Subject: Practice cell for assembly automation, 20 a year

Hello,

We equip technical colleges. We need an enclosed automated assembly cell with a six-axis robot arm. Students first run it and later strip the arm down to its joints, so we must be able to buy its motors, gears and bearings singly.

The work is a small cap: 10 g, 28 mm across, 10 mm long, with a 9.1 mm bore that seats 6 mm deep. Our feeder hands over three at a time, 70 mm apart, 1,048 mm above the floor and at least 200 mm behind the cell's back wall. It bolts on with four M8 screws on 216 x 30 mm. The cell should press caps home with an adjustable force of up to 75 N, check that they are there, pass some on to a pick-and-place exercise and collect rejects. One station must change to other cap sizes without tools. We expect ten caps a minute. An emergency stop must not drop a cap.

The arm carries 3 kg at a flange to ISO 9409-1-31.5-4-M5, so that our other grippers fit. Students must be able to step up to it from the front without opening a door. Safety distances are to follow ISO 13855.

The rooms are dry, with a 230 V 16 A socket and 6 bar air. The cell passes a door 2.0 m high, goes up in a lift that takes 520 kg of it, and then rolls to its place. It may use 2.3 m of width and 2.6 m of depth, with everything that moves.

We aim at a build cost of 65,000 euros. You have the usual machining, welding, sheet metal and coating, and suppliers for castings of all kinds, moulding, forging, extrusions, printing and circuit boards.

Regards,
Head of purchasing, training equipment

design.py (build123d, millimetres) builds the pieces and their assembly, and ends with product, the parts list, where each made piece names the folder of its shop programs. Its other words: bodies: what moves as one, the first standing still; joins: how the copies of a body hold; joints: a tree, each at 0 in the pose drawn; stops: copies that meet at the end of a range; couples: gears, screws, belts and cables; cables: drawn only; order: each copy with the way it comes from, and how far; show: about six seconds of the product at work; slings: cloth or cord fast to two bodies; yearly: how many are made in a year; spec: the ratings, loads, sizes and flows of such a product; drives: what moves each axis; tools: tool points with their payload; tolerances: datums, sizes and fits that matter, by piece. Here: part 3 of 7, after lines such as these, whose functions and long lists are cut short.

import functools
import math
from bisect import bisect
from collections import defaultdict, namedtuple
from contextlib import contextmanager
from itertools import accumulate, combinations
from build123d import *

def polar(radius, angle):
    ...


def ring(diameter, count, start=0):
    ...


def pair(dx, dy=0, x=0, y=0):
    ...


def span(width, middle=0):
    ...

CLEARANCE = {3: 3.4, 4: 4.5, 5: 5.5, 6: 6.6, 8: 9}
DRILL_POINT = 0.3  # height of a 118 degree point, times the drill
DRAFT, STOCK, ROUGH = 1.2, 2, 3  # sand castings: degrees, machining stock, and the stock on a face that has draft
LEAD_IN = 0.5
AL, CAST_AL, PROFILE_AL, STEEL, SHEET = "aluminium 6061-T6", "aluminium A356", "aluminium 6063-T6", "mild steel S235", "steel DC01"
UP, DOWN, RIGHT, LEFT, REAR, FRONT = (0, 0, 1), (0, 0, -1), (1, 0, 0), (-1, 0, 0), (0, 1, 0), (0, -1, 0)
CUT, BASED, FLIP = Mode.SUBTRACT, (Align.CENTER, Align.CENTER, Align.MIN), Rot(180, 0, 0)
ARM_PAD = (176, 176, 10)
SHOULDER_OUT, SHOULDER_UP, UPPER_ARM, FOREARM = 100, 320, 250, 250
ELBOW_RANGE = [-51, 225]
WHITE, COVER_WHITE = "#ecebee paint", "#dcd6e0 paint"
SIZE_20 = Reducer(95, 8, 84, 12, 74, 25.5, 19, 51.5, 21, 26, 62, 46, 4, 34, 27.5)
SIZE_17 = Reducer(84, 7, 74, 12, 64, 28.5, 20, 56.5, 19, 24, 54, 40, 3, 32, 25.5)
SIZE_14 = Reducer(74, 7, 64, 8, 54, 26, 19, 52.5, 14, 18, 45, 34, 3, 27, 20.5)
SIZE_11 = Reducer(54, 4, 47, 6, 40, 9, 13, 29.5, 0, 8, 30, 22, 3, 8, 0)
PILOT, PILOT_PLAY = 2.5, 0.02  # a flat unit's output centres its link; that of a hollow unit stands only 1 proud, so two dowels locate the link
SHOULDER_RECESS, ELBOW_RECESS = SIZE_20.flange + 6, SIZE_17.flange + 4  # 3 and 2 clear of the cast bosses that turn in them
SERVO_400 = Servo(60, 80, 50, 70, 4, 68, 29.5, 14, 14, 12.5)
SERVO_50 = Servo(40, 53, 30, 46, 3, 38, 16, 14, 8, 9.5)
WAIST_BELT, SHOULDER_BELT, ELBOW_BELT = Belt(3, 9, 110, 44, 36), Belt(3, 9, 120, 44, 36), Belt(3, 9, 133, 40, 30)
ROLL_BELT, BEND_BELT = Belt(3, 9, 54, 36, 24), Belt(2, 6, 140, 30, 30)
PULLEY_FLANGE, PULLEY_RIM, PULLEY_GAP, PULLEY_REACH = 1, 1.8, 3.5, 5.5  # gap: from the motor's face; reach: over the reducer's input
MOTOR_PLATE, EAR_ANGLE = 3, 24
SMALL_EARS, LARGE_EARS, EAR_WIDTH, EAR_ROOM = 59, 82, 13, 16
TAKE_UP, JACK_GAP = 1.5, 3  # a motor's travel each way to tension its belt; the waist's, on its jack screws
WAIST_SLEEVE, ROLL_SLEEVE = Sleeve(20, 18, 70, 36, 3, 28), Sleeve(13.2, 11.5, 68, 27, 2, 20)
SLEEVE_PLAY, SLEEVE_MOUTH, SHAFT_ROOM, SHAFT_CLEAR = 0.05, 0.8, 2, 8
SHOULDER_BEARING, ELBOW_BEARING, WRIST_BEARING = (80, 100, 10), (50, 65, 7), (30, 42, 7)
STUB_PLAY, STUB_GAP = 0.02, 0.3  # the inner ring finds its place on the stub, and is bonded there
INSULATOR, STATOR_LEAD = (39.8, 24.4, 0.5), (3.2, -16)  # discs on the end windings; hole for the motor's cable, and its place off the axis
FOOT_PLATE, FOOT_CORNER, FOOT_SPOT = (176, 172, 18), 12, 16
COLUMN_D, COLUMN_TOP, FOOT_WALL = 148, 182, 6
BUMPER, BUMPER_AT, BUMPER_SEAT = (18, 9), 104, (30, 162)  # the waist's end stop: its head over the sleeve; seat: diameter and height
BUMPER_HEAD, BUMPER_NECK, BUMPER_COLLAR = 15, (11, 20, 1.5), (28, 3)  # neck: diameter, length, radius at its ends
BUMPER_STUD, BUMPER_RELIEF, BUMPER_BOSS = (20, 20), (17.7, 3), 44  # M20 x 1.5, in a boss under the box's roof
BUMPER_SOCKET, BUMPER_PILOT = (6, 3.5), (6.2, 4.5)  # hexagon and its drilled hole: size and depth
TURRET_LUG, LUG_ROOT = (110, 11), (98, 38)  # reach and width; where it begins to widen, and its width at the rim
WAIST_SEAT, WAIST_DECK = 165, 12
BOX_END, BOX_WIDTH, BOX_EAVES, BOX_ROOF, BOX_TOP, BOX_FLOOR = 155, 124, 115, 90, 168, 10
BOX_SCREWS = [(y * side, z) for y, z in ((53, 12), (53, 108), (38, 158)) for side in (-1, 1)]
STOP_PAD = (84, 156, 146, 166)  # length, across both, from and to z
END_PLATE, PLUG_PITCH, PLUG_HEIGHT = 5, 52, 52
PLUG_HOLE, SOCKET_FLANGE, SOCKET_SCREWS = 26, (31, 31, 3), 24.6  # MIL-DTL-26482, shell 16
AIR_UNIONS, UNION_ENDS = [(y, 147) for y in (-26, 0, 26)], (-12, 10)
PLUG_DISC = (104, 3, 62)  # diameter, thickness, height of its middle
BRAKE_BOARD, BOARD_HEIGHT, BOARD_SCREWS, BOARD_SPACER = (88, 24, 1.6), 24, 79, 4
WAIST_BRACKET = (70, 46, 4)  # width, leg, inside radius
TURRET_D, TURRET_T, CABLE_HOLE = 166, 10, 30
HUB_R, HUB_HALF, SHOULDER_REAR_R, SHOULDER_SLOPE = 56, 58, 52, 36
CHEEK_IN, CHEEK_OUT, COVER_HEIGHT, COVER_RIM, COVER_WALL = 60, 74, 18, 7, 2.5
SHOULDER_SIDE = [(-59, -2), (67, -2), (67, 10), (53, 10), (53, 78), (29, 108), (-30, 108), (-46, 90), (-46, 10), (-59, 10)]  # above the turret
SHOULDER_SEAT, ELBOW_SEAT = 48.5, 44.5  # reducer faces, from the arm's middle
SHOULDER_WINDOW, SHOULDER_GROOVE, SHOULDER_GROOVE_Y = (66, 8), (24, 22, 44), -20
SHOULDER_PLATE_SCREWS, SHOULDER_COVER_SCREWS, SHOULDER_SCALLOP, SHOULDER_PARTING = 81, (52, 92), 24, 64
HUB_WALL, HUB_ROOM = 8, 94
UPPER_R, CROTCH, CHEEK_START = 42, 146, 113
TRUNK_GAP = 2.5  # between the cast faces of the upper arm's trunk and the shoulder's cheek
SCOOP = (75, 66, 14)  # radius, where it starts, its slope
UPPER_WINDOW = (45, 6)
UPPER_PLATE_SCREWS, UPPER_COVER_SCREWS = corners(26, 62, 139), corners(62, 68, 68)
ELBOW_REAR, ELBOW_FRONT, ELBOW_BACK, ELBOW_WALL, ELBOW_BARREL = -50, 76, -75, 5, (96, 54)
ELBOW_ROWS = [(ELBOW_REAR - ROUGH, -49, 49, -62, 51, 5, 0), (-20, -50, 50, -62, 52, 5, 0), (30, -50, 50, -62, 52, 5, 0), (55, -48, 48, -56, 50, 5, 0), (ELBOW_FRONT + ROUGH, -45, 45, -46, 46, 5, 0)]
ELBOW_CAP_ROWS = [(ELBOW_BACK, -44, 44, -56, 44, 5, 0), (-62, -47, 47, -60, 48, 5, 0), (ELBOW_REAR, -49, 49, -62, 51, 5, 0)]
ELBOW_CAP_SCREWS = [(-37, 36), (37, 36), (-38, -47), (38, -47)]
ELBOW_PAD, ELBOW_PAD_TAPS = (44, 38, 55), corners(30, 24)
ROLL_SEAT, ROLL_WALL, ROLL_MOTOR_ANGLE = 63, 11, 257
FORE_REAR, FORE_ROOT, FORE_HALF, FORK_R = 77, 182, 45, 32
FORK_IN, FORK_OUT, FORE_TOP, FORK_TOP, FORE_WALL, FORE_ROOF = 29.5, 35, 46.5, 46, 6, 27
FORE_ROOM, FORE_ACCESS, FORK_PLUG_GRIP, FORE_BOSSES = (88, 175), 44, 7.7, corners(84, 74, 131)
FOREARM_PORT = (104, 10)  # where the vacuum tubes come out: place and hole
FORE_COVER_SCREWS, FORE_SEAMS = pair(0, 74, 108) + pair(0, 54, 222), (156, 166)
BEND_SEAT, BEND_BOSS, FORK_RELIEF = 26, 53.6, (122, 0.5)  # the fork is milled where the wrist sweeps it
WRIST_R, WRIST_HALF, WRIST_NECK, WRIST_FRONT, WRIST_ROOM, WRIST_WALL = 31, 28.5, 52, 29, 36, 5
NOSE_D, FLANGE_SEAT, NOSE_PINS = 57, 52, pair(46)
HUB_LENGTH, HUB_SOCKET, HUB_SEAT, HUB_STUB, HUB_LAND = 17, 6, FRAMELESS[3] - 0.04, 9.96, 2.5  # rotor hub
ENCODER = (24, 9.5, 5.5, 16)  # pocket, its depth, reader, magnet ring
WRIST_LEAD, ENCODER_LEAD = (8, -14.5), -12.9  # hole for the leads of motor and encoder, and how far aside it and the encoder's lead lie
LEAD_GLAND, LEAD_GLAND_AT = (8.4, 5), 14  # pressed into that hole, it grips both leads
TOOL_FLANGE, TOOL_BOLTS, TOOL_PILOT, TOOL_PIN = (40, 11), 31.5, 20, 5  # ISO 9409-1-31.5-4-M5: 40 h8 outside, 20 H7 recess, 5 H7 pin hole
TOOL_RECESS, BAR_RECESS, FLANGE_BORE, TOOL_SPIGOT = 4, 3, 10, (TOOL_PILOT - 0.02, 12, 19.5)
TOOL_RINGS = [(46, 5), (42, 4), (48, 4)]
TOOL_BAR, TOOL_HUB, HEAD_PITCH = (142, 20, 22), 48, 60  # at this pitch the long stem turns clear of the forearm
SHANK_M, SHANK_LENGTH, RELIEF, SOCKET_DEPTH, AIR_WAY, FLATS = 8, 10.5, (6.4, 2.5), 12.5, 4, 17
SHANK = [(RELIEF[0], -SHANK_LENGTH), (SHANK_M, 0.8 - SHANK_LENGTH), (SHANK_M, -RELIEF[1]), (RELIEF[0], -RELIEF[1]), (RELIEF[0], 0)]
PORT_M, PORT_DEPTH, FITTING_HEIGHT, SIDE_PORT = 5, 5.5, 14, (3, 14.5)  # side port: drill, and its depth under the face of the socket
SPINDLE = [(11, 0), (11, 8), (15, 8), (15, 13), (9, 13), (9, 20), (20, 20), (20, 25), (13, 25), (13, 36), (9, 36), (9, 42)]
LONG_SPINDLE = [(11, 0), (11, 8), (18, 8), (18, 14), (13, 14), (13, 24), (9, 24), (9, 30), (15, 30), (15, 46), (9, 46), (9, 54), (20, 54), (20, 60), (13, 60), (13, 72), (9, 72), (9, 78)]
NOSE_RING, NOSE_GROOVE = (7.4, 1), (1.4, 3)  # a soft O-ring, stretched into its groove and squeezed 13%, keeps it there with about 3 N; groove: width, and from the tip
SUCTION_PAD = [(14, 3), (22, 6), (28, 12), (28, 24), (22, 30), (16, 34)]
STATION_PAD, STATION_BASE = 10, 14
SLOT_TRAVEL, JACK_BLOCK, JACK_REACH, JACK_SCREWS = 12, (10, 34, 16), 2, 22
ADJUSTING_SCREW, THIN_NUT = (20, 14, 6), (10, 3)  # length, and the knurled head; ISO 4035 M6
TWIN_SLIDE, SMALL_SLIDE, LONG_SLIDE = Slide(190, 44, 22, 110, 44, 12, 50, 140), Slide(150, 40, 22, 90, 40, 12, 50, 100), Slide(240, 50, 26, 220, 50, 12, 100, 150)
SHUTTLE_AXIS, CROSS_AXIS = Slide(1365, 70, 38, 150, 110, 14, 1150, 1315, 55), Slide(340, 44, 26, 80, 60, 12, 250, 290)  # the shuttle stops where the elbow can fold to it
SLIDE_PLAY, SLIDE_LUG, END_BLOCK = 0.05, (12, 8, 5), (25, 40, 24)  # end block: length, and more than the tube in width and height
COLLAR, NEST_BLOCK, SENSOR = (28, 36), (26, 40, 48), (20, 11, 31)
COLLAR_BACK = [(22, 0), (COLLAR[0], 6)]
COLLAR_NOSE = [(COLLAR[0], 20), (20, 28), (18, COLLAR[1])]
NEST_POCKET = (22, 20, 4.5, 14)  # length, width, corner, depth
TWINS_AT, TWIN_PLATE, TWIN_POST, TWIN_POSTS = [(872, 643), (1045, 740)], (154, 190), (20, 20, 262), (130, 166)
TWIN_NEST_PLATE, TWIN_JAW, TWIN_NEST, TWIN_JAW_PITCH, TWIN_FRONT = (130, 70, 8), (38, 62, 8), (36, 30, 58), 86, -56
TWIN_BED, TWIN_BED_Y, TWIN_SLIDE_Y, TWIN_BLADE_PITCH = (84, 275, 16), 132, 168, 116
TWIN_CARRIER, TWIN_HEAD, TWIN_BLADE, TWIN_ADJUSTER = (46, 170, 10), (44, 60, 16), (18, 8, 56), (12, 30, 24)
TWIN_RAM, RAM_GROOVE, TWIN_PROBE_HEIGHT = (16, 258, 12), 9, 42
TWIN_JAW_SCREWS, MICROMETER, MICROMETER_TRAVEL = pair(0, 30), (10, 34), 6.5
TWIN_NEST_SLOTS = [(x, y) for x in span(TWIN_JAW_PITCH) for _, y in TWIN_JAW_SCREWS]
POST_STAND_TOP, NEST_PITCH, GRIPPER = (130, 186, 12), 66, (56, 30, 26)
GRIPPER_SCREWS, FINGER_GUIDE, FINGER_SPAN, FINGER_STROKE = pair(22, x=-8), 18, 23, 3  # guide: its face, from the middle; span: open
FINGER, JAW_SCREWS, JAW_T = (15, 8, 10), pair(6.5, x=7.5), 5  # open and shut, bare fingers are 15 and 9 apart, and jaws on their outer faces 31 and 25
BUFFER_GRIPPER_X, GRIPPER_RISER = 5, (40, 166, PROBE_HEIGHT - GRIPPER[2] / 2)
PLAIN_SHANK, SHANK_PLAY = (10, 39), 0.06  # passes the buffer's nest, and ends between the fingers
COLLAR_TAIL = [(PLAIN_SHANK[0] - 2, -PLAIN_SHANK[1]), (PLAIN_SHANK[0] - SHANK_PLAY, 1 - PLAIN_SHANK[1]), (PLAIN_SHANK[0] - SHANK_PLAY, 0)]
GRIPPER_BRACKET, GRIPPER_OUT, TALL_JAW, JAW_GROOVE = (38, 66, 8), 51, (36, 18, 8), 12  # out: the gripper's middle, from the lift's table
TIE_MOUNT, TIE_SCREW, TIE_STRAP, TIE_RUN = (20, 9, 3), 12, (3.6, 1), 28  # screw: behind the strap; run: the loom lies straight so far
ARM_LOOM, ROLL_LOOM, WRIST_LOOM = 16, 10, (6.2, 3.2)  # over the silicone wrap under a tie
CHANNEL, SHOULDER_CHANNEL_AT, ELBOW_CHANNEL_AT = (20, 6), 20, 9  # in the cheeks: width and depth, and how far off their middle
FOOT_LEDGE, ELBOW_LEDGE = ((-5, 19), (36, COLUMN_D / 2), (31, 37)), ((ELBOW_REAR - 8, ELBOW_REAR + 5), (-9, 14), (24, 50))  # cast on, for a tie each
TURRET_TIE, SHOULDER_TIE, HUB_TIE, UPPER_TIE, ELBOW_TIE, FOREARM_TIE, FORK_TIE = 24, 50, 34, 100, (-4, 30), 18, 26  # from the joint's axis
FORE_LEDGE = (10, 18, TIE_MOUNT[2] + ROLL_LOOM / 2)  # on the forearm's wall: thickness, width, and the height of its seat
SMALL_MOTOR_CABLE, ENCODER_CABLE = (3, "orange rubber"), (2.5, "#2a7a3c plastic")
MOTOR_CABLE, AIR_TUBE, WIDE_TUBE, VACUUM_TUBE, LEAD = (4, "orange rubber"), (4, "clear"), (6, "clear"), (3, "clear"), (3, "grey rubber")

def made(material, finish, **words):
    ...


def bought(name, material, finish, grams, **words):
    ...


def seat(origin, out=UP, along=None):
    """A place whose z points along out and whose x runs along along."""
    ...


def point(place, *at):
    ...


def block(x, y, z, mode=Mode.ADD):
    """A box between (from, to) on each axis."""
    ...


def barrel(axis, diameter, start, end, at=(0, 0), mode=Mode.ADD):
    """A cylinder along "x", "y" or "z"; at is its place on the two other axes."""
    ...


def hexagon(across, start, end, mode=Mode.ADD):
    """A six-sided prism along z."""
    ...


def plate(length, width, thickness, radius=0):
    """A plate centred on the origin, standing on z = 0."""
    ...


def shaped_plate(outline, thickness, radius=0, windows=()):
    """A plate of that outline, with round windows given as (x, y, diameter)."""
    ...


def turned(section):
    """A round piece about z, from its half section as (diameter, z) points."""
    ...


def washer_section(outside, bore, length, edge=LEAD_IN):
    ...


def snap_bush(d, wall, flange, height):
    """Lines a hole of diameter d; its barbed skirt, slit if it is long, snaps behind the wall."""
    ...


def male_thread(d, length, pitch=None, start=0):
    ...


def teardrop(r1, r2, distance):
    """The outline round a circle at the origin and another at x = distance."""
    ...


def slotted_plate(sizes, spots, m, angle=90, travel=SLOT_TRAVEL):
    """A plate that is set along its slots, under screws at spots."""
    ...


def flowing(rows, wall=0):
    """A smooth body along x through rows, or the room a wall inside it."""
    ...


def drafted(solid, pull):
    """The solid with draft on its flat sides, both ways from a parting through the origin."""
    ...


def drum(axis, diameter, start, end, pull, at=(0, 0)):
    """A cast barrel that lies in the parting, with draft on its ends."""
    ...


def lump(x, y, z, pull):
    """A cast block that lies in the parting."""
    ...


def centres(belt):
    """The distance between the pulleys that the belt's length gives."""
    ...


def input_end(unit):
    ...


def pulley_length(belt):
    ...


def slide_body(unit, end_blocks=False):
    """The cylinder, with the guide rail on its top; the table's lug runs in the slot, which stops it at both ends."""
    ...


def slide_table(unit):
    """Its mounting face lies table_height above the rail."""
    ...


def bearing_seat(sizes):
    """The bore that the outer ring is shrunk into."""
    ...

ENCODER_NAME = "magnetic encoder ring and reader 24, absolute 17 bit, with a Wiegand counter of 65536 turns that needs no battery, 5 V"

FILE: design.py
@bought(ENCODER_NAME, "steel", "blackened steel", 2)
def make_flange_encoder_ring():
    return turned(washer_section(ENCODER[3], 10, 2.5, 0.2))


# ---- Arm: foot
@made(AL, "#e6dcf0 anodised aluminium")
def make_arm_pad():
    return plate(*ARM_PAD)


def box_end(inset=0, floor=0):
    """The end view of the connector box."""
    half, roof = BOX_WIDTH / 2 - inset, BOX_ROOF / 2 - 0.75 * inset
    return [(-half, floor), (half, floor), (half, BOX_EAVES), (roof, BOX_TOP - inset), (-roof, BOX_TOP - inset), (-half, BOX_EAVES)]


@functools.cache
def foot_outside():
    with BuildPart() as box:
        with BuildSketch(Plane.YZ):
            Polygon(*box_end(floor=-2 * STOCK), align=None)
        extrude(amount=BOX_END + ROUGH)
    with BuildPart() as outside:
        add(drafted(plate(*FOOT_PLATE[:2], FOOT_PLATE[2] + 2 * STOCK + 1, FOOT_CORNER).moved(Pos(0, 0, -2 * STOCK)), REAR))
        add(drum("z", COLUMN_D, 0, COLUMN_TOP + ROUGH, REAR))
        add(drafted(box.part, REAR))
        add(lump(span(STOP_PAD[0]), span(STOP_PAD[1]), STOP_PAD[2:], REAR))
    return outside.part


@functools.cache
def foot_core():
    """The room inside the foot, with the prints that hold its core"""
    room, roof = COLUMN_D - 2 * FOOT_WALL, WAIST_SEAT - WAIST_DECK
    with BuildPart() as box:
        with BuildSketch(Plane.YZ.offset(20)) as end:
            Polygon(*box_end(FOOT_WALL, BOX_FLOOR), align=None)
            with Locations(*BOX_SCREWS):
                Circle(7, mode=CUT)
        extrude(amount=BOX_END - 10)
        barrel("z", COLUMN_D, roof, COLUMN_TOP, mode=CUT)
    with BuildPart() as core:
        add(drum("z", room, -30, roof, REAR))
        barrel("z", SIZE_20.body - 2 * STOCK, roof - 5, WAIST_SEAT + 5)
        add(drum("z", room, WAIST_SEAT + STOCK, COLUMN_TOP + 30, REAR))
        add(box.part)
        boss = BUMPER_SEAT[1] - BUMPER_STUD[1], BOX_TOP
        block((room / 2 + 1, BUMPER_AT), span(BUMPER_BOSS), boss, CUT)
        barrel("z", BUMPER_BOSS, *boss, (BUMPER_AT, 0), CUT)
        block(*FOOT_LEDGE, CUT)
    return core.part


@made(CAST_AL, WHITE)
def make_arm_foot():
    with BuildPart() as foot:
        add(foot_outside())
        add(foot_core(), mode=CUT)
        split(bisect_by=Plane.XY)
        split(bisect_by=Plane.XY.offset(COLUMN_TOP), keep=Keep.BOTTOM)
        split(bisect_by=Plane.YZ.offset(BOX_END), keep=Keep.BOTTOM)
        barrel("z", SIZE_20.flange + 3, WAIST_SEAT, COLUMN_TOP, mode=CUT)
        barrel("z", SIZE_20.body + 0.02, WAIST_SEAT - WAIST_DECK - 3, COLUMN_TOP, mode=CUT)
        barrel("z", *BUMPER_SEAT, COLUMN_TOP, (BUMPER_AT, 0), CUT)
    return foot.part


@made(AL, "aluminium")
def make_foot_end_plate():
    """It is left bare, like the connector plate, so that their screws earth the foot."""
    return shaped_plate(box_end(floor=1), END_PLATE, 3, [(y, PLUG_HEIGHT, PLUG_HOLE) for y in span(PLUG_PITCH)])


@made(AL, "aluminium")
def make_connector_plate():
    with BuildPart() as disc:
        with BuildSketch():
            Circle(PLUG_DISC[0] / 2)
            with Locations(*pair(PLUG_PITCH, y=PLUG_HEIGHT - PLUG_DISC[2])):
                Circle(PLUG_HOLE / 2, mode=CUT)
        extrude(amount=PLUG_DISC[1])
    return disc.part


@bought("circular connector MIL-DTL-26482 16-26, 26 poles, 600 V 7.5 A, socket with M3 flange and its plug, one keyed N for power and one keyed W for signals", "zinc", "black paint", 110)
def make_arm_connector():
    """The two inserts are turned differently, so that neither plug fits the other's socket."""
    with BuildPart() as plug:
        add(turned([(0, -14), (PLUG_HOLE - 0.4, -14), (PLUG_HOLE - 0.4, 0), (30, 0), (30, 8), (34, 8), (34, 22), (30, 24), (30, 30), (18, 34), (0, 34)]))
        add(plate(*SOCKET_FLANGE, 3))
    return plug.part


@bought("push-in bulkhead union M8 for 3 mm tube", "brass", "bright steel", 7, threads=male_thread(8, END_PLATE))
def make_air_union():
    inner, outer = UNION_ENDS
    with BuildPart() as union:
        barrel("z", 6.6, inner, outer)
        barrel("z", 8, -END_PLATE, 0)
        hexagon(10, 0, 4)
        Hole(VACUUM_TUBE[0] / 2)
    return union.part


@made("stainless steel 304", "stainless steel", threads=male_thread(*BUMPER_STUD))
def make_waist_bumper():
    """From solution-annealed bar, not cold drawn. Its neck bears the drive's peak; in a runaway it bends over and takes up the arm's energy, and the pin is then renewed."""
    (m, stud), (relief, run_out), (collar, root), (neck, length, radius), (pilot, deep) = BUMPER_STUD, BUMPER_RELIEF, BUMPER_COLLAR, BUMPER_NECK, BUMPER_PILOT
    chin, top = root + length, root + length + BUMPER[1]
    outline = [(0, -stud), (relief, -stud), (m, (m - relief) / 2 - stud), (m, -run_out), (relief, -run_out), (relief, 0), (collar, 0), (collar, root),
               (neck, root), (neck, chin), (BUMPER_HEAD, chin), (BUMPER_HEAD, top - LEAD_IN), (BUMPER_HEAD - 2 * LEAD_IN, top),
               (pilot, top), (pilot, top - deep), (0, top - deep - DRILL_POINT * pilot)]
    with BuildPart() as bumper:
        with BuildSketch(Plane.XZ) as half:
            Polygon(*[(d / 2, z) for d, z in outline], align=None)
            fillet([v for v in half.vertices() if math.isclose(v.X, neck / 2)], radius)
        revolve(axis=Axis.Z)
        hexagon(BUMPER_SOCKET[0], top - BUMPER_SOCKET[1], top, CUT)
    return bumper.part


@bought("urethane bush 18 x 15 x 9, 90 Shore A", "rubber PU", "black rubber", 0.8)
def make_bumper_sleeve():
    return turned(washer_section(BUMPER[0], BUMPER_HEAD + 0.04, BUMPER[1], 0.3))


@made("FR4", "#1c6b3a plastic")
def make_brake_board():
    return plate(*BRAKE_BOARD, 1.5)


@bought("spacer for M3, 6 x 4", "PA6", "white plastic", 0.1)
def make_board_spacer():
    return turned(washer_section(6, 3.2, BOARD_SPACER, 0.2))


def motor_plate(motor, ears, angle, m):
    """Carries a motor on its pilot; its slotted ears slide under two screws to tension the belt"""
    with BuildPart() as piece:
        with BuildSketch():
            RectangleRounded(motor.square + 2, motor.square + 2, 4)
            SlotCenterToCenter(ears, EAR_WIDTH, rotation=angle)
            Circle(motor.pilot / 2 + 0.15, mode=CUT)
            with Locations(*ring(ears, 2, angle)):
                SlotCenterToCenter(2 * TAKE_UP, CLEARANCE[m], mode=CUT)
        extrude(amount=MOTOR_PLATE)
    return piece.part


@made(STEEL, "zinc steel")
def make_large_motor_plate():
    return motor_plate(SERVO_400, LARGE_EARS, 90, 5)


@made(STEEL, "zinc steel")
def make_small_motor_plate():
    return motor_plate(SERVO_50, SMALL_EARS, 90 - EAR_ANGLE, 4)


def bent_strip(path, width, thickness, radius):
    """Sheet along path (its middle line in x and z), centred on y."""
    with BuildPart() as piece:
        with BuildSketch(Plane.XZ):
            with BuildLine() as line:
                FilletPolyline(*path, radius=radius + thickness / 2)
            trace(line.line, thickness)
        extrude(amount=width / 2, both=True)
    return piece.part


BRACKET_WALL = BOX_END - JACK_GAP - centres(WAIST_BELT) - MOTOR_PLATE / 2
WAIST_BRACKET_PATH = [(-WAIST_BRACKET[0] / 2, MOTOR_PLATE / 2), (BRACKET_WALL, MOTOR_PLATE / 2), (BRACKET_WALL, -WAIST_BRACKET[1])]


@made(STEEL, "zinc steel")
def make_waist_motor_bracket():
    width, _, radius = WAIST_BRACKET
    with BuildPart() as bracket:
        add(bent_strip(WAIST_BRACKET_PATH, width, MOTOR_PLATE, radius))
        Hole(SERVO_400.pilot / 2 + 0.15)
    return bracket.part


def sleeve(sizes):
    """Keeps the cables off a reducer's hollow shaft, which spins. Its flange holds it square, and both mouths are eased"""
    tube, bore, length, flange, thick, _ = sizes
    return turned([(bore + 0.6, 0), (tube, 0), (tube, length - thick), (flange, length - thick), (flange, length), (bore + 2 * SLEEVE_MOUTH, length), (bore, length - SLEEVE_MOUTH), (bore, 0.3)])


@made("acetal (POM)", "white plastic")
def make_waist_sleeve():
    return sleeve(WAIST_SLEEVE)


@made("acetal (POM)", "white plastic")
def make_roll_sleeve():
    return sleeve(ROLL_SLEEVE)


def cable_tie(width, height):
    """A mount on z = 0 with a tie drawn tight round a loom that runs along x. The tie's head is left out"""
    (length, across, thick), (strap, gauge) = TIE_MOUNT, TIE_STRAP
    with BuildPart() as tie:
        add(plate(length, across, thick, 2).moved(Pos(-TIE_SCREW / 2 - 1, 0)))
        with BuildSketch(Plane.YZ):
            with Locations((0, thick + height / 2)):
                for more, mode in ((2 * gauge, Mode.ADD), (0, CUT)):
                    SlotOverall(width + more, height + more, mode=mode) if width > height else Circle((width + more) / 2, mode=mode)
        extrude(amount=strap / 2, both=True)
    return tie.part


TIE_NAME = "cable tie 3.6 x 100 on a tie mount 20 x 9 for a countersunk M3, over silicone wrap"


@bought(TIE_NAME, "PA6", "white plastic", 1)
def make_arm_cable_tie():
    return cable_tie(ARM_LOOM, ARM_LOOM)


@bought(TIE_NAME, "PA6", "white plastic", 0.8)
def make_roll_cable_tie():
    return cable_tie(ROLL_LOOM, ROLL_LOOM)


@bought(TIE_NAME, "PA6", "white plastic", 0.7)
def make_wrist_cable_tie():
    return cable_tie(*WRIST_LOOM)


@made("structural steel S355", "#d8d8dc paint")
def make_turret():
    """Its lug meets the bumper on the foot at both ends of the waist's travel."""
    (reach, width), (start, root) = TURRET_LUG, LUG_ROOT
    flank = [(0, root / 2), (TURRET_D / 2 - 3, root / 2), (start, width / 2), (reach, width / 2)]
    with BuildPart() as turret:
        with BuildSketch() as plan:
            Circle(TURRET_D / 2)
            Polygon(*[(x, -y) for x, y in flank], *flank[::-1], align=None)
            fillet([v for v in plan.vertices() if 0 < v.X < reach - 1], 5.5)
        extrude(amount=TURRET_T)
        barrel("z", SIZE_20.shaft + SHAFT_CLEAR, 0, SHAFT_ROOM, mode=CUT)
        barrel("z", WAIST_SLEEVE.flange + 0.4, TURRET_T - WAIST_SLEEVE.thick, TURRET_T, mode=CUT)
        Hole((WAIST_SLEEVE.tube + SLEEVE_PLAY) / 2)
    return turret.part


# ---- Arm: shoulder
TURRET_Z = WAIST_SEAT + SIZE_20.out
SHOULDER_SPAN, UPPER_SPAN = centres(SHOULDER_BELT), UPPER_ARM - CHEEK_START


def shoulder_side(y, out=REAR):
    """A place on the shoulder axis whose x runs down the cheek to the motor."""
    dx, dz = polar(-1, SHOULDER_SLOPE)
    return seat((SHOULDER_OUT, y, SHOULDER_UP), out, (dx, 0, dz))


@functools.cache
def shoulder_outside():
    face = CHEEK_OUT + STOCK
    with BuildPart() as outside:
        for out, end in ((REAR, face), (FRONT, CHEEK_IN)):
            extrude(shoulder_side(SHOULDER_PARTING, out) * teardrop(HUB_R, SHOULDER_REAR_R, SHOULDER_SPAN), amount=abs(end - SHOULDER_PARTING), taper=DRAFT)
        with BuildSketch(Plane.XZ.offset(-SHOULDER_PARTING)):
            with Locations((0, TURRET_Z + TURRET_T)):
                Polygon(*[(x, z - 3 * (z < 0)) for x, z in SHOULDER_SIDE], align=None)
        extrude(amount=SHOULDER_PARTING + CHEEK_IN + STOCK, taper=DRAFT)
        with BuildSketch(Plane(shoulder_side(CHEEK_IN + 1, FRONT))):
            Circle(SIZE_20.flange / 2)
        extrude(amount=CHEEK_IN + 1 + STOCK - SHOULDER_SEAT, taper=DRAFT)
    return outside.part


@functools.cache
def shoulder_core():
    """The motor's tunnel and the rough reducer bore"""
    side, radius = SHOULDER_WINDOW
    with BuildPart() as core:
        with BuildSketch(Plane(shoulder_side(-CHEEK_IN - STOCK))):
            with Locations((SHOULDER_SPAN, 0)):
                RectangleRounded(side, side, radius)
        extrude(amount=CHEEK_IN + CHEEK_OUT + 2 * STOCK)
        with BuildSketch(Plane(shoulder_side(SHOULDER_SEAT - STOCK))):
            Circle(SIZE_20.body / 2 - STOCK)
        extrude(amount=CHEEK_OUT - SHOULDER_SEAT + 2 * STOCK)
    return core.part


@made(CAST_AL, WHITE)
def make_shoulder():
    floor, (groove, high, long) = TURRET_Z + TURRET_T, SHOULDER_GROOVE
    with BuildPart() as shoulder:
        add(shoulder_outside())
        add(shoulder_core(), mode=CUT)
        split(bisect_by=Plane.XY.offset(floor))
        split(bisect_by=Plane.XZ.offset(-CHEEK_OUT))
        split(bisect_by=Plane.XZ.offset(CHEEK_IN), keep=Keep.BOTTOM)
        barrel("y", SIZE_20.flange + 2, SHOULDER_SEAT - 2 * STOCK, SHOULDER_SEAT, (SHOULDER_OUT, SHOULDER_UP), CUT)
        barrel("y", SIZE_20.body + 0.02, SHOULDER_SEAT, CHEEK_OUT, (SHOULDER_OUT, SHOULDER_UP), CUT)
        with Locations(shoulder_side(CHEEK_OUT - MOTOR_PLATE) * Pos(SHOULDER_SPAN, 0)):
            Cylinder((LARGE_EARS + EAR_ROOM) / 2, MOTOR_PLATE, align=BASED, mode=CUT)
        with BuildSketch(Plane.XY.offset(floor)):  # cable way from the waist
            with Locations((0, SHOULDER_GROOVE_Y)):
                SlotCenterToCenter(long, groove, rotation=90)
        extrude(amount=high, mode=CUT)
    return shoulder.part


def side_plate(outline, thickness, bearing, rise, window, channel_at=None):
    """The cheek on the cable side: a hollow stub carries the bearing's inner ring, and a window leads to the motor. A channel between them takes the loom and its tie."""
    (bore, _, width), (x, length, across) = bearing, window
    with BuildPart() as cheek:
        extrude(outline, amount=thickness)
        barrel("z", bore + 5, thickness, thickness + rise - STUB_GAP)
        barrel("z", bore - STUB_PLAY, thickness, thickness + rise + width)
        chamfer(cheek.faces().sort_by(Axis.Z)[-1].edges(), 0.4)
        Hole(0.4 * bore)
        with BuildSketch():
            with Locations((x, 0)):
                RectangleRounded(length, across, 10)
        extrude(amount=thickness, mode=CUT)
        if channel_at:
            with BuildSketch():
                SlotCenterPoint((x / 2, channel_at), (0, channel_at), CHANNEL[0])
            extrude(amount=CHANNEL[1], mode=CUT)
    return cheek.part


@made(AL, WHITE)
def make_shoulder_cheek():
    return side_plate(teardrop(HUB_R, SHOULDER_REAR_R, SHOULDER_SPAN), CHEEK_OUT - CHEEK_IN, SHOULDER_BEARING, CHEEK_IN - HUB_HALF, (SHOULDER_SPAN, 62, 62), SHOULDER_CHANNEL_AT)


def belt_cover(r1, r2, distance, slope, spots, scallop=0):
    """A shallow shell with a straight rim and a sloping shoulder; its screws sit in pockets, or in scallops of that diameter."""
    def shell(wall):
        levels = [(0, wall), (COVER_RIM - wall / 2, wall), (COVER_HEIGHT - wall, slope + wall / 2)]
        return Solid.make_loft([(Pos(0, 0, z) * teardrop(r1 - inset, r2 - inset, distance)).wire() for z, inset in levels], ruled=True)

    with BuildPart() as room:
        add(shell(COVER_WALL))
        for spot in spots:
            barrel("z", max(13, scallop + 2 * COVER_WALL), 0, COVER_HEIGHT, spot, CUT)
    with BuildPart() as cover:
        add(shell(0))
        add(room.part, mode=CUT)
        for spot in spots * bool(scallop):
            barrel("z", scallop, 3, COVER_HEIGHT, spot, CUT)
    return cover.part


@made("PA12", COVER_WHITE)
def make_shoulder_cover():
    return belt_cover(HUB_R, SHOULDER_REAR_R, SHOULDER_SPAN, 11, pair(0, SHOULDER_COVER_SCREWS[1], SHOULDER_COVER_SCREWS[0]), SHOULDER_SCALLOP)


# ---- Arm: upper arm, built about the shoulder axis
ELBOW_MOTOR_Z = UPPER_ARM - centres(ELBOW_BELT)


@functools.cache
def upper_arm_outside():
    radius, start, slope = SCOOP
    with BuildPart() as cheek:
        extrude(seat((0, HUB_HALF - 1, UPPER_ARM), REAR, DOWN) * teardrop(UPPER_R, UPPER_R, UPPER_SPAN), amount=CHEEK_OUT + ROUGH - HUB_HALF + 1)
    with BuildPart() as trunk:
        block(span(2 * UPPER_R - 1), (-HUB_HALF - ROUGH + 0.2, CHEEK_IN - TRUNK_GAP), (0, CROTCH))
    with BuildPart() as root:  # of the cheek, on the trunk
        extrude(seat((0, 0, UPPER_ARM), REAR, DOWN) * teardrop(UPPER_R, UPPER_R, UPPER_SPAN), amount=CHEEK_IN)
        block(span(2 * UPPER_R - 1), (0, CHEEK_IN), (0, CROTCH), Mode.INTERSECT)
    with BuildPart() as outside:
        add(drum("y", 2 * HUB_R, -HUB_HALF - ROUGH, HUB_HALF + ROUGH, RIGHT))
        add(drafted(trunk.part, RIGHT))
        add(drafted(root.part, RIGHT))
        for side in (-1, 1):  # scoops that let the forearm fold down
            with Locations(Pos(side * UPPER_R, 0, start) * Rot(0, -side * slope, 0) * Pos(side * radius, 0, 0)):
                Cylinder(radius, UPPER_ARM, mode=CUT)
        with Locations(Pos(0, 0, UPPER_ARM) * Rot(0, -ELBOW_RANGE[0], 0)):  # relief for the forearm at the end of its range
            Box(2 * FOREARM, 4 * HUB_HALF, 2 * (FORE_TOP + STOCK), mode=CUT)
        add(drafted(cheek.part, RIGHT))
        add(drum("y", 2 * UPPER_R - 0.4, ELBOW_SEAT - ROUGH, CHEEK_IN, RIGHT, (0, UPPER_ARM)))
    return outside.part


@functools.cache
def upper_arm_core():
    """Hub room, reducer recess, motor tunnel and the cable way between them"""
    wall, (side, radius) = SHOULDER_SEAT - SIZE_20.out, UPPER_WINDOW
    with BuildPart() as core:
        barrel("y", HUB_ROOM, -HUB_HALF - 5, wall - HUB_WALL - STOCK)
        barrel("y", CABLE_HOLE - 2 * STOCK, 0, wall + 5)
        barrel("y", SIZE_20.body - STOCK, wall + STOCK, HUB_HALF)
        barrel("y", SIZE_20.flange - STOCK, SHOULDER_SEAT - SIZE_20.thick - 2, HUB_HALF + 5)
        with BuildSketch(Plane.XZ.offset(HUB_HALF + 5)):
            with Locations((0, ELBOW_MOTOR_Z)):
                RectangleRounded(side, side, radius)
        extrude(amount=-HUB_HALF - CHEEK_OUT - 10)
        block(span(side - 2 * radius), (-45, 10), (0, ELBOW_MOTOR_Z))
        barrel("y", SIZE_17.body - 2 * STOCK, ELBOW_SEAT - 5, CHEEK_OUT + 5, (0, UPPER_ARM))
    return core.part


@made(CAST_AL, WHITE)
def make_upper_arm():
    wall = SHOULDER_SEAT - SIZE_20.out
    with BuildPart() as arm:
        add(upper_arm_outside())
        add(upper_arm_core(), mode=CUT)
        split(bisect_by=Plane.XZ.offset(-CHEEK_OUT))
        split(bisect_by=Plane.XZ.offset(HUB_HALF), keep=Keep.BOTTOM)
        barrel("y", 2 * HUB_R + 12, HUB_HALF, CHEEK_OUT, mode=CUT)
        barrel("y", SHOULDER_RECESS, SHOULDER_SEAT - SIZE_20.thick - 4, CHEEK_OUT, mode=CUT)
        barrel("y", SIZE_20.body + 2, wall, CHEEK_OUT, mode=CUT)
        barrel("y", CABLE_HOLE, 0, CHEEK_OUT, mode=CUT)
        barrel("y", SIZE_20.out_bolts + 12, 0, wall - HUB_WALL, mode=CUT)
        barrel("y", bearing_seat(SHOULDER_BEARING), -HUB_HALF, SHOULDER_BEARING[2] - HUB_HALF, mode=CUT)
        barrel("y", 2 * UPPER_R + 2, 0, ELBOW_SEAT, (0, UPPER_ARM), CUT)
        barrel("y", SIZE_17.body + 0.02, 0, CHEEK_OUT, (0, UPPER_ARM), CUT)
        barrel("y", SMALL_EARS + EAR_ROOM, CHEEK_OUT - MOTOR_PLATE, CHEEK_OUT, (0, ELBOW_MOTOR_Z), CUT)
    return arm.part


@made(AL, WHITE)
def make_upper_arm_cheek():
    return side_plate(teardrop(UPPER_R, UPPER_R, UPPER_SPAN), CHEEK_OUT - HUB_HALF, ELBOW_BEARING, HUB_HALF - ELBOW_BARREL[1], (centres(ELBOW_BELT), 44, 42), -ELBOW_CHANNEL_AT)


@made("PA12", "#cfc3d6 paint")
def make_upper_arm_cover():
    return belt_cover(UPPER_R, UPPER_R, UPPER_SPAN, 7, UPPER_COVER_SCREWS)


# ---- Arm: elbow, built about the elbow axis
ROLL_PULLEY_X = ROLL_SEAT + input_end(SIZE_14) + PULLEY_REACH - pulley_length(ROLL_BELT)
ROLL_MOTOR = seat((ROLL_PULLEY_X - PULLEY_GAP, *polar(centres(ROLL_BELT), ROLL_MOTOR_ANGLE)), RIGHT, UP)
SMALL_EAR_SPOTS = ring(SMALL_EARS, 2, 90 - EAR_ANGLE)


@functools.cache
def elbow_outside():
    length, width, top = ELBOW_PAD
    with BuildPart() as outside:
        add(flowing(ELBOW_ROWS) & lump((ELBOW_REAR - ROUGH, ELBOW_FRONT + ROUGH), span(200), span(200), UP))
        add(drum("y", ELBOW_BARREL[0], -ELBOW_BARREL[1] - ROUGH, ELBOW_BARREL[1] + ROUGH, UP))
        with BuildSketch(Plane.XY.offset(top - 6)):  # pad for a user's valve
            RectangleRounded(length, width, 8)
        extrude(amount=6, taper=10)
    return outside.part


@functools.cache
def elbow_core():
    """The room round the bosses of both reducers, the bearing and the motor plate"""
    wall, half = ELBOW_SEAT - SIZE_17.out, ELBOW_BARREL[1]
    rows = [(ELBOW_REAR - 6, *ELBOW_ROWS[0][1:]), *ELBOW_ROWS[1:]]
    with BuildPart() as core:
        add(flowing(rows, ELBOW_WALL))
        split(bisect_by=Plane.YZ.offset(ROLL_SEAT - ROLL_WALL), keep=Keep.BOTTOM)
        barrel("y", SIZE_17.body + 12, wall - ELBOW_WALL, half, mode=CUT)
        barrel("y", SIZE_17.flange + 9, wall + 4, half, mode=CUT)
        barrel("y", ELBOW_BEARING[1] + 10, -half, -43, mode=CUT)
        for spot in ELBOW_CAP_SCREWS:
            barrel("x", 11, ELBOW_REAR - 8, ELBOW_REAR + 14, spot, CUT)
        block(*ELBOW_LEDGE, CUT)
        for spot in SMALL_EAR_SPOTS:
            x, y, z = point(ROLL_MOTOR, *spot, MOTOR_PLATE - STOCK)
            barrel("x", 12, x, ROLL_SEAT, (y, z), CUT)
        barrel("x", SIZE_14.body + 3, ROLL_SEAT - SIZE_14.depth - 0.5, ROLL_SEAT - ROLL_WALL)
        barrel("x", SIZE_14.body - 2 * STOCK, ROLL_SEAT - ROLL_WALL - 1, ROLL_SEAT + 5)
        barrel("x", SIZE_14.flange - STOCK, ROLL_SEAT + STOCK, ELBOW_FRONT + 5)
        barrel("y", ELBOW_BEARING[1] - 6, -half - 5, -30)
        barrel("y", SIZE_17.shaft + 3, 0, wall + 5)
        barrel("y", SIZE_17.body - STOCK, wall + STOCK, half)
        barrel("y", SIZE_17.flange - STOCK, ELBOW_SEAT - SIZE_17.thick - 2, half + 5)
    return core.part


@made(CAST_AL, WHITE)
def make_elbow():
    wall, half = ELBOW_SEAT - SIZE_17.out, ELBOW_BARREL[1]
    with BuildPart() as elbow:
        add(elbow_outside())
        add(elbow_core(), mode=CUT)
        split(bisect_by=Plane.YZ.offset(ELBOW_REAR))
        split(bisect_by=Plane.YZ.offset(ELBOW_FRONT), keep=Keep.BOTTOM)
        split(bisect_by=Plane.XZ.offset(-half))
        split(bisect_by=Plane.XZ.offset(half), keep=Keep.BOTTOM)
        barrel("y", ELBOW_RECESS, ELBOW_SEAT - SIZE_17.thick - 4, half, mode=CUT)
        barrel("y", SIZE_17.body + 2, wall, half, mode=CUT)
        barrel("y", bearing_seat(ELBOW_BEARING), -half, ELBOW_BEARING[2] - half, mode=CUT)
        barrel("x", SIZE_14.flange + 2, ROLL_SEAT, ELBOW_FRONT, mode=CUT)
        barrel("x", SIZE_14.body + 0.02, ROLL_SEAT - ROLL_WALL - 1, ELBOW_FRONT, mode=CUT)
        for spot in SMALL_EAR_SPOTS:
            x, y, z = point(ROLL_MOTOR, *spot, MOTOR_PLATE)
            barrel("x", EAR_ROOM, x - 2 * STOCK, x, (y, z), CUT)
    return elbow.part


@made("PA12", WHITE)
def make_elbow_cap():
    with BuildPart() as room:
        add(flowing([*ELBOW_CAP_ROWS[:-1], (ELBOW_REAR + 1, *ELBOW_CAP_ROWS[-1][1:])], COVER_WALL))
        split(bisect_by=Plane.YZ.offset(ELBOW_BACK + COVER_WALL))
        for spot in ELBOW_CAP_SCREWS:
            barrel("x", 11, ELBOW_BACK, ELBOW_REAR + 2, spot, CUT)
    with BuildPart() as cap:
        add(flowing(ELBOW_CAP_ROWS))
        add(room.part, mode=CUT)
    return cap.part


# ---- Arm: forearm, built about the elbow axis
BEND_MOTOR_X = FOREARM - centres(BEND_BELT)


def forearm_plan(inset=0, rear=FORE_REAR):
    """Straight to the fork's root, then tapering to the round end."""
    half, radius = FORE_HALF - inset, FORK_R - inset
    x, y = polar(radius, math.degrees(math.atan2(half, FORE_ROOT - FOREARM) - math.acos(radius / math.hypot(half, FORE_ROOT - FOREARM))))
    with BuildSketch() as plan:
        with BuildLine():
            Polyline((FOREARM + x, y), (FORE_ROOT, half), (rear + inset, half), (rear + inset, -half), (FORE_ROOT, -half), (FOREARM + x, -y))
            ThreePointArc((FOREARM + x, -y), (FOREARM + radius, 0), (FOREARM + x, y))
        make_face()
    return plan.sketch

@functools.cache
def forearm_casting():
    top, rear = FORK_OUT + STOCK, FORE_REAR - ROUGH
    with BuildPart() as arm:
        extrude(Plane.XY.offset(top) * forearm_plan(rear=rear), amount=FORK_IN - top, taper=DRAFT)
        with BuildSketch(Plane.XY.offset(FORK_IN + 1)):
            with Locations(((rear + FORE_ROOT) / 2, 0)):
                Rectangle(FORE_ROOT - rear - 0.6, 2 * FORE_HALF - 0.6)
            with Locations((FOREARM, 0)):
                Circle(BEND_BOSS / 2 + STOCK)
        body, boss = sorted(arm.pending_faces, key=lambda face: face.center().X)
        arm.pending_faces, arm.pending_face_planes = [], []
        extrude(body, amount=-2 * FORK_IN - 1 - STOCK, taper=DRAFT)
        extrude(boss, amount=BEND_SEAT - STOCK - FORK_IN - 1, taper=DRAFT)
        with BuildSketch(Plane.XY.offset(-FORK_IN - STOCK)):  # the room
            with Locations(((sum(FORE_ROOM) + STOCK) / 2, 0)):
                Rectangle(FORE_ROOM[1] - FORE_ROOM[0] - STOCK, 2 * (FORE_HALF - FORE_WALL))
            with Locations(*FORE_BOSSES):
                Rectangle(12, 12, mode=CUT)
        extrude(amount=FORE_ROOF + FORK_IN + STOCK, taper=DRAFT, mode=CUT)
        with BuildSketch(Plane.XY.offset(FORE_ROOF + 1)):  # ledge for the loom's tie
            with Locations((FOREARM_PORT[0], -FOREARM_TIE - TIE_SCREW / 2)):
                Rectangle(*FORE_LEDGE[:2], align=(Align.CENTER, Align.MAX))
        extrude(amount=FORE_LEDGE[2] - FORE_ROOF - 1, taper=DRAFT)
    return arm.part


@made(CAST_AL, WHITE)
def make_forearm():
    wall = ROLL_SEAT + SIZE_14.out
    with BuildPart() as arm:
        add(forearm_casting())
        split(bisect_by=Plane.XY.offset(FORK_OUT), keep=Keep.BOTTOM)
        split(bisect_by=Plane.XY.offset(-FORK_IN))
        split(bisect_by=Plane.YZ.offset(FORE_REAR))
        barrel("x", SIZE_14.body + 1, FORE_REAR, wall, mode=CUT)
        barrel("x", SIZE_14.shaft + SHAFT_CLEAR, wall, wall + SHAFT_ROOM, mode=CUT)
        barrel("x", FORE_ACCESS, FORE_ROOM[0], FORE_ROOT + 1, mode=CUT)
        barrel("z", BEND_BOSS + 3 * STOCK, 0, BEND_SEAT, (FOREARM, 0), CUT)
        with BuildSketch():
            with Locations((FOREARM, 0)):
                Circle(FORK_RELIEF[0] / 2)
                Circle(BEND_BOSS / 2, mode=CUT)
        extrude(amount=FORK_IN + FORK_RELIEF[1], mode=CUT)
        barrel("z", SIZE_11.body + 0.02, 0, FORK_OUT, (FOREARM, 0), CUT)
        barrel("z", SMALL_EARS + EAR_ROOM, FORK_OUT - MOTOR_PLATE, FORK_OUT, (BEND_MOTOR_X, 0), CUT)
        with BuildSketch():
            with Locations((BEND_MOTOR_X, 0)):
                RectangleRounded(UPPER_WINDOW[0], UPPER_WINDOW[0], UPPER_WINDOW[1])
        extrude(amount=FORK_OUT, mode=CUT)
    return arm.part


@bought("snap-in hole plug 44, 8 panel", "PA6", "#e4e2e6 plastic", 5)
def make_fork_plug():
    with BuildPart() as plug:
        add(snap_bush(FORE_ACCESS, FORK_PLUG_GRIP, FORE_ACCESS + 4, 1.5))
        barrel("z", FORE_ACCESS, 0, 1.5)
    return plug.part


@bought("snap-in cable grommet for a 10 hole, 6 panel", "PA6", "black plastic", 0.5)
def make_port_grommet():
    return snap_bush(FOREARM_PORT[1], FORE_WALL, FOREARM_PORT[1] + 3, 1.5)


@made(AL, WHITE)
def make_forearm_cheek():
    outline = forearm_plan(0.6).moved(Pos(-FOREARM, 0))
    return side_plate(outline, FORK_OUT - FORK_IN, WRIST_BEARING, FORK_IN - WRIST_HALF, (BEND_MOTOR_X - FOREARM - 8, 66, 48))


@made("PA12", WHITE)
def make_forearm_cover():
    height, wall = FORE_TOP - FORK_OUT, 2

    def shell(levels):
        return Solid.make_loft([(Pos(0, 0, z) * forearm_plan(inset)).wire() for z, inset in levels], ruled=True)

    with BuildPart() as room:
        add(shell([(0, wall), (4, wall), (height - wall - 0.5, wall + 3.5)]))
        for spot in FORE_COVER_SCREWS:
            barrel("z", 10, 0, height, spot, CUT)
    with BuildPart() as cover:
        add(shell([(0, 0), (5, 0), (height, 5)]))
        add(room.part, mode=CUT)
        block((FORE_ROOT - 4, FOREARM + FORK_R), span(2 * FORE_HALF), (FORK_TOP - FORK_OUT, height), CUT)  # step down to the fork
        for x in FORE_SEAMS:
            block(span(1, x), span(2 * FORE_HALF), (height - 0.8, height), CUT)
    return cover.part


# ---- Arm: wrist, built about the bend axis
@made(AL, "#c9c6cc paint")
def make_wrist():
    wall = BEND_SEAT - SIZE_11.out
    with BuildPart() as wrist:
        with BuildSketch() as plan:
            Circle(WRIST_R)
            with Locations((WRIST_R / 2, 0)):
                Rectangle(WRIST_R, WRIST_NECK)
            split(bisect_by=Plane.YZ.offset(WRIST_FRONT), keep=Keep.BOTTOM)
            fillet([v for v in plan.vertices() if 0 < v.X < WRIST_FRONT - 1], 9)
        extrude(amount=WRIST_HALF, both=True)
        barrel("z", SIZE_11.flange + 1, BEND_SEAT - SIZE_11.thick - 3.5, WRIST_HALF, mode=CUT)
        barrel("z", SIZE_11.body + 1, wall + PILOT, WRIST_HALF, mode=CUT)
        barrel("z", SIZE_11.output + PILOT_PLAY, wall, WRIST_HALF, mode=CUT)
        barrel("z", WRIST_ROOM, -WRIST_HALF, wall - WRIST_WALL, mode=CUT)
        barrel("z", bearing_seat(WRIST_BEARING), -WRIST_HALF, WRIST_BEARING[2] - WRIST_HALF, mode=CUT)
        barrel("x", ENCODER[0], WRIST_FRONT - ENCODER[1], WRIST_FRONT, mode=CUT)
        barrel("x", WRIST_LEAD[0], 0, WRIST_FRONT, (WRIST_LEAD[1], 0), CUT)
    return wrist.part


@bought("slit gland insert 8.4 x 5 for two cables, 3 and 2.5", "rubber NBR", "black rubber", 0.3)
def make_lead_gland():
    with BuildPart() as gland:
        add(turned(washer_section(LEAD_GLAND[0], 0, LEAD_GLAND[1])))
        for (d, _), y in ((SMALL_MOTOR_CABLE, STATOR_LEAD[1]), (ENCODER_CABLE, ENCODER_LEAD)):
            barrel("z", d, 0, LEAD_GLAND[1], (0, y - WRIST_LEAD[1]), CUT)
    return gland.part


@made(AL, WHITE)
def make_wrist_nose():
    return turned(washer_section(NOSE_D, SIZE_11.body + 0.04, FLANGE_SEAT - WRIST_FRONT, 0.8))


def insulator(*lead_holes):
    """Lies between the flange motor's end winding and the metal, and so also sets the stator's place"""
    outside, bore, thickness = INSULATOR
    with BuildPart() as disc:
        barrel("z", outside, 0, thickness)
        Hole(bore / 2)
        for d, y in lead_holes:
            barrel("z", d, 0, thickness, (0, y), CUT)
    return disc.part


@made("PET", "white plastic")
def make_rear_insulator():
    return insulator(STATOR_LEAD)


@made("PET", "white plastic")
def make_front_insulator():
    return insulator()


@made("free-cutting steel 11SMnPb30", "blackened steel")
def make_rotor_hub():
    socket, step = SIZE_11.shaft + 0.02, HUB_LENGTH - HUB_LAND
    return turned([(socket, 0), (HUB_SEAT + 2, 0), (HUB_SEAT + 2, HUB_LAND), (HUB_SEAT, HUB_LAND), (HUB_SEAT, step), (HUB_STUB, step), (HUB_STUB, HUB_LENGTH),
                   (CLEARANCE[3], HUB_LENGTH), (CLEARANCE[3], HUB_SOCKET), (socket, HUB_SOCKET)])


# ---- Tool
@made(AL, "#d21ed2 anodised aluminium")
def make_tool_flange():
    outside, length = TOOL_FLANGE[0], PILOT + TOOL_FLANGE[1]
    with BuildPart() as flange:
        add(turned(washer_section(outside, FLANGE_BORE, length)))
        barrel("z", SIZE_11.output + PILOT_PLAY, 0, PILOT, mode=CUT)
        barrel("z", TOOL_PILOT, length - TOOL_RECESS, length, mode=CUT)
    return flange.part


@made(AL, "aluminium")
def make_tool_spigot():
    """Centres the three rings and the bar in the flange's recess."""
    return turned(washer_section(*TOOL_SPIGOT))


@made(AL, "#12a064 anodised aluminium")
def make_tool_adapter():
    return turned(washer_section(TOOL_RINGS[0][0], TOOL_PILOT, TOOL_RINGS[0][1]))


@made(AL, "#f2c48a anodised aluminium")
def make_tool_spacer():
    return turned(washer_section(TOOL_RINGS[1][0], TOOL_PILOT, TOOL_RINGS[1][1]))


@made(AL, "#f0b4d2 anodised aluminium")
def make_tool_collar():
    return turned(washer_section(TOOL_RINGS[2][0], TOOL_PILOT, TOOL_RINGS[2][1]))


@made(AL, "#2c4a4c anodised aluminium")
def make_tool_bar():
    with BuildPart() as bar:
        with BuildSketch() as plan:
            SlotOverall(*TOOL_BAR[:2])
            Circle(TOOL_HUB / 2)
            fillet([v for v in plan.vertices() if abs(v.X) < TOOL_HUB / 2 and abs(v.Y) < TOOL_BAR[1]], 11)
            with Locations((0, TOOL_HUB / 2)):  # seat of the middle head's fitting
                Rectangle(TOOL_HUB, 2, mode=CUT)
        extrude(amount=TOOL_BAR[2])
        barrel("z", TOOL_PILOT, 0, BAR_RECESS, mode=CUT)
    return bar.part


def flats_of(steps):
    """From and to z: the widest step, which takes the spanner."""
    return [z for d, z in steps if d == max(steps)[0]]


def spindle(steps):
    """A hollow stem with a threaded shank at one end; the other takes a pad, a fitting or the workpiece."""
    with BuildPart() as stem:
        add(turned([(AIR_WAY, -SHANK_LENGTH), *SHANK, *steps, (AIR_WAY, steps[-1][1])]))
        with Locations((0, 0, steps[-1][1] - NOSE_GROOVE[1] - NOSE_GROOVE[0] / 2)):
            add(turned([(NOSE_RING[0], 0), (FLATS, 0), (FLATS, NOSE_GROOVE[0]), (NOSE_RING[0], NOSE_GROOVE[0])]), mode=CUT)
        for y in span(2 * FLATS):
            block(span(FLATS), span(FLATS, y), flats_of(steps), CUT)
    return stem.part


SHANK_THREAD = male_thread(SHANK_M, SHANK_LENGTH - RELIEF[1], start=-RELIEF[1])


@made(AL, "#e673e6 anodised aluminium", threads=SHANK_THREAD)
def make_spindle():
    return spindle(SPINDLE)


@made(AL, "#dc64dc anodised aluminium", threads=SHANK_THREAD)
def make_long_spindle():
    return spindle(LONG_SPINDLE)


PAD_NAME = "bellows suction cup, lip 16, M5 male with its sealing ring, 9 N at 60 kPa"


@bought(PAD_NAME, "rubber NBR", "black rubber", 12)
def make_suction_pad():
    return turned([(7, 3), *SUCTION_PAD, (12, 34), (AIR_WAY, 28), (AIR_WAY, 9), (7, 9)])


@bought(PAD_NAME, "aluminium 6061", "aluminium", 1, threads=male_thread(PORT_M, 4))
def make_suction_pad_spigot():
    return turned([(2.5, -4), (PORT_M, -4), (PORT_M, 0), (9, 0), (9, 3), (7, 3), (7, 9), (2.5, 9)])


@bought("push-in pneumatic fitting M5, 3 mm tube, straight, with its sealing ring", "brass", "bright steel", 3.5, threads=male_thread(PORT_M, 4))
def make_tube_fitting():
    with BuildPart() as fitting:
        add(turned([(0, -4), (PORT_M, -4), (PORT_M, 0), (7.8, 0), (7.8, FITTING_HEIGHT - 2), (6, FITTING_HEIGHT - 2), (6, FITTING_HEIGHT), (0, FITTING_HEIGHT)]))
        hexagon(8, 0, 4)
        barrel("z", 3, 2, FITTING_HEIGHT, mode=CUT)
        Hole(1)
    return fitting.part


# ---- Stations
def tint(colour):
    return f"{colour} anodised aluminium"


PAD_LILAC, IVORY, PALE, SLATE, POST_GREY, MAUVE = map(tint, ("#d9d4ee", "#fdf0d8", "#f4f0f6", "#55596e", "#4b474d", "#a86a94"))
SLIDE_NAMES = {
    "twin": "air cylinder with slide table, bore 16, stroke 50, 100 N at 0.5 MPa, two reed switches",
    "small": "compact air cylinder with slide table, bore 16, stroke 50, 100 N at 0.5 MPa, throttles with pilot checks, two reed switches",
    "long": "air cylinder with slide table, bore 20, stroke 100, 157 N at 0.5 MPa, two reed switches",
    "shuttle": "guided rodless air cylinder, bore 25, stroke 1150, 245 N at 0.5 MPa, shock absorbers for 5 J, a pilot check valve on each port, two reed switches",
    "cross": "guided rodless air cylinder, bore 16, stroke 250, 100 N at 0.5 MPa, shock absorbers, two reed switches",
}


@bought(SLIDE_NAMES["twin"], "aluminium 6061", "#dedede paint", 420)
def make_twin_slide_body():
    return slide_body(TWIN_SLIDE)


@bought(SLIDE_NAMES["twin"], "aluminium 6061", "#b4b4b8 paint", 190)
def make_twin_slide_table():
    return slide_table(TWIN_SLIDE)


@bought(SLIDE_NAMES["small"], "aluminium 6061", "#dedede paint", 300)
def make_small_slide_body():
    return slide_body(SMALL_SLIDE)


@bought(SLIDE_NAMES["small"], "aluminium 6061", "#b4b4b8 paint", 140)
def make_small_slide_table():
    return slide_table(SMALL_SLIDE)


@bought(SLIDE_NAMES["long"], "aluminium 6061", "#dedede paint", 720)
def make_long_slide_body():
    return slide_body(LONG_SLIDE)


@bought(SLIDE_NAMES["long"], "aluminium 6061", "#b4b4b8 paint", 420)
def make_long_slide_table():
    return slide_table(LONG_SLIDE)


@bought(SLIDE_NAMES["shuttle"], "aluminium 6061", "#dedede paint", 6800)
def make_shuttle_slide_body():
    return slide_body(SHUTTLE_AXIS, end_blocks=True)


@bought(SLIDE_NAMES["shuttle"], "aluminium 6061", "#b4b4b8 paint", 750)
def make_shuttle_slide_table():
    return slide_table(SHUTTLE_AXIS)


@bought(SLIDE_NAMES["cross"], "aluminium 6061", "#dedede paint", 1150)
def make_cross_slide_body():
    return slide_body(CROSS_AXIS, end_blocks=True)


@bought(SLIDE_NAMES["cross"], "aluminium 6061", "#b4b4b8 paint", 200)
def make_cross_slide_table():
    return slide_table(CROSS_AXIS)


@made(AL, tint("#1c1c1c"), threads=SHANK_THREAD)
def make_collar():
    return turned([(AIR_WAY, -SHANK_LENGTH), *SHANK, *COLLAR_BACK, *COLLAR_NOSE, (AIR_WAY, COLLAR[1])])


@made(AL, tint("#1c1c1c"))
def make_buffer_collar():
    """A change part, for each size of cap. The gripper holds its shank with 14 N, against the 3 N of a cap that is drawn off."""
    return turned([(AIR_WAY, -PLAIN_SHANK[1]), *COLLAR_TAIL, *COLLAR_BACK, *COLLAR_NOSE, (AIR_WAY, COLLAR[1])])


@made(AL, tint("#4a5a58"))
def make_nest():
    length, width, height = NEST_BLOCK
    with BuildPart() as nest:
        add(plate(length, width, height))
        with BuildSketch(Plane.XY.offset(height)):
            with Locations((-length / 2, 0)):
                RectangleRounded(*NEST_POCKET[:3])
        extrude(amount=-NEST_POCKET[3], mode=CUT)
    return nest.part


@made(AL, tint("#12b060"))
def make_buffer_nest():
    return plate(*NEST_BLOCK)


@made(AL, tint("#b4b4b8"))
def make_jack_block():
    return plate(*JACK_BLOCK)


@bought("knurled adjusting screw M6 x 20, flat point", "steel", "bright steel", 11, threads=male_thread(6, ADJUSTING_SCREW[0]))
def make_adjusting_screw():
    length, head, height = ADJUSTING_SCREW
    with BuildPart() as screw:
        barrel("z", 6, -length, 0)
        add(turned(washer_section(head, 0, height, 0.8)))
    return screw.part


def make_thin_nut():
    with BuildPart() as nut:
        hexagon(THIN_NUT[0], 0, THIN_NUT[1])
        Hole(3)
    return nut.part


@bought("ORING 7x1, 50 Shore A", "rubber NBR", "black rubber", 0.03)
def make_nose_ring():
    bore, cord = NOSE_RING
    with BuildPart() as seal:
        Torus((bore + cord) / 2, cord / 2)
    return seal.part


def sensor_case():
    with BuildPart() as sensor:
        add(plate(SENSOR[0], SENSOR[2], SENSOR[1], 2))
        barrel("x", 6, 0, SENSOR[0] / 2 + 2, (0, SENSOR[1] / 2))
    return sensor.part


@bought("through-beam photoelectric sensor, sender or receiver, 24 V, PNP", "PBT-GF30", "#c8c8cc plastic", 18)
def make_part_sensor():
    return sensor_case()


@bought("diffuse laser sensor with background suppression, 20 to 300 mm, 24 V, PNP", "PBT-GF30", "#c8c8cc plastic", 18)
def make_cap_sensor():
    return sensor_case()


GRIPPER_NAME = "parallel air gripper, a cylinder to each finger, bore 16, stroke 6, 34 N at 0.5 MPa"


def finger_foot(y, length, play=0, mode=Mode.ADD):
    """The T that a finger runs on."""
    block((FINGER_GUIDE - 5 - play, FINGER_GUIDE - 3 + play), span(length, y), span(10 + 2 * play, GRIPPER[2] / 2), mode)
    block((FINGER_GUIDE - 3, FINGER_GUIDE + 1), span(length, y), span(5 + 2 * play, GRIPPER[2] / 2), mode)


@bought(GRIPPER_NAME, "aluminium 6061", "#cfe6ea paint", 110)
def make_gripper():
    length, width, height = GRIPPER
    with BuildPart() as gripper:
        block((-length / 2, FINGER_GUIDE - 6), span(width), (0, height))
        block((FINGER_GUIDE - 6, FINGER_GUIDE), span(width + 6), (4, height - 4))
        for y in span(width / 2):  # grooves for the reed switches
            block((-length / 2, FINGER_GUIDE - 6), span(3, y), (height - 3, height), CUT)
        for y in span(FINGER_SPAN - FINGER_STROKE):
            finger_foot(y, 6 + FINGER_STROKE, SLIDE_PLAY, CUT)
    return gripper.part


@bought(GRIPPER_NAME, "steel", "bright steel", 12)
def make_gripper_finger():
    length, width, height = FINGER
    with BuildPart() as finger:
        finger_foot(0, 6)
        block((FINGER_GUIDE + SLIDE_PLAY, FINGER_GUIDE + length), span(width), span(height, GRIPPER[2] / 2))
    return finger.part


@made(AL, tint("#b4d2f0"))
def make_gripper_riser():
    return plate(*GRIPPER_RISER)


@made(AL, PALE)
def make_tall_jaw():
    """The cap lies in its groove, whose lips take the pusher's force."""
    length, width, thickness = TALL_JAW
    with BuildPart() as jaw:
        block((0.5, 0.5 + length), span(width), (JAW_T - thickness, JAW_T))
        block((0.5, 0.5 + length), span(JAW_GROOVE), (JAW_T - thickness, 0), CUT)
    return jaw.part


# ---- Twin fixtures
@made(AL, PAD_LILAC)
def make_twin_pad():
    return plate(*TWIN_PLATE, STATION_PAD)


@made(AL, IVORY)
def make_twin_base():
    return plate(*TWIN_PLATE, STATION_BASE)


@made(AL, POST_GREY)
def make_twin_post():
    return plate(*TWIN_POST)


@made(AL, tint("#f0e4ee"))
def make_twin_top():
    return plate(*TWIN_PLATE, STATION_BASE)


@made(AL, tint("#f0c810"))
def make_twin_nest_plate():
    return slotted_plate(TWIN_NEST_PLATE, TWIN_NEST_SLOTS, 5, 0, MICROMETER_TRAVEL)


@made(AL, tint("#b478e6"))
def make_twin_jaw():
    return slotted_plate(TWIN_JAW, TWIN_JAW_SCREWS, 5)


@made(AL, tint("#5a8c50"))
def make_twin_nest():
    return plate(*TWIN_NEST)


@made(AL, PALE)
def make_twin_bed():
    return plate(*TWIN_BED)


@made(AL, tint("#f07828"))
def make_twin_carrier():
    return plate(*TWIN_CARRIER)


@made(AL, PALE)
def make_twin_head():
    with BuildPart() as head:
        add(plate(*TWIN_HEAD))
        block(span(TWIN_RAM[0] + 0.2), span(TWIN_HEAD[1]), (TWIN_HEAD[2] - RAM_GROOVE, TWIN_HEAD[2]), CUT)
    return head.part


@made(AL, PALE)
def make_twin_ram():
    return plate(*TWIN_RAM)
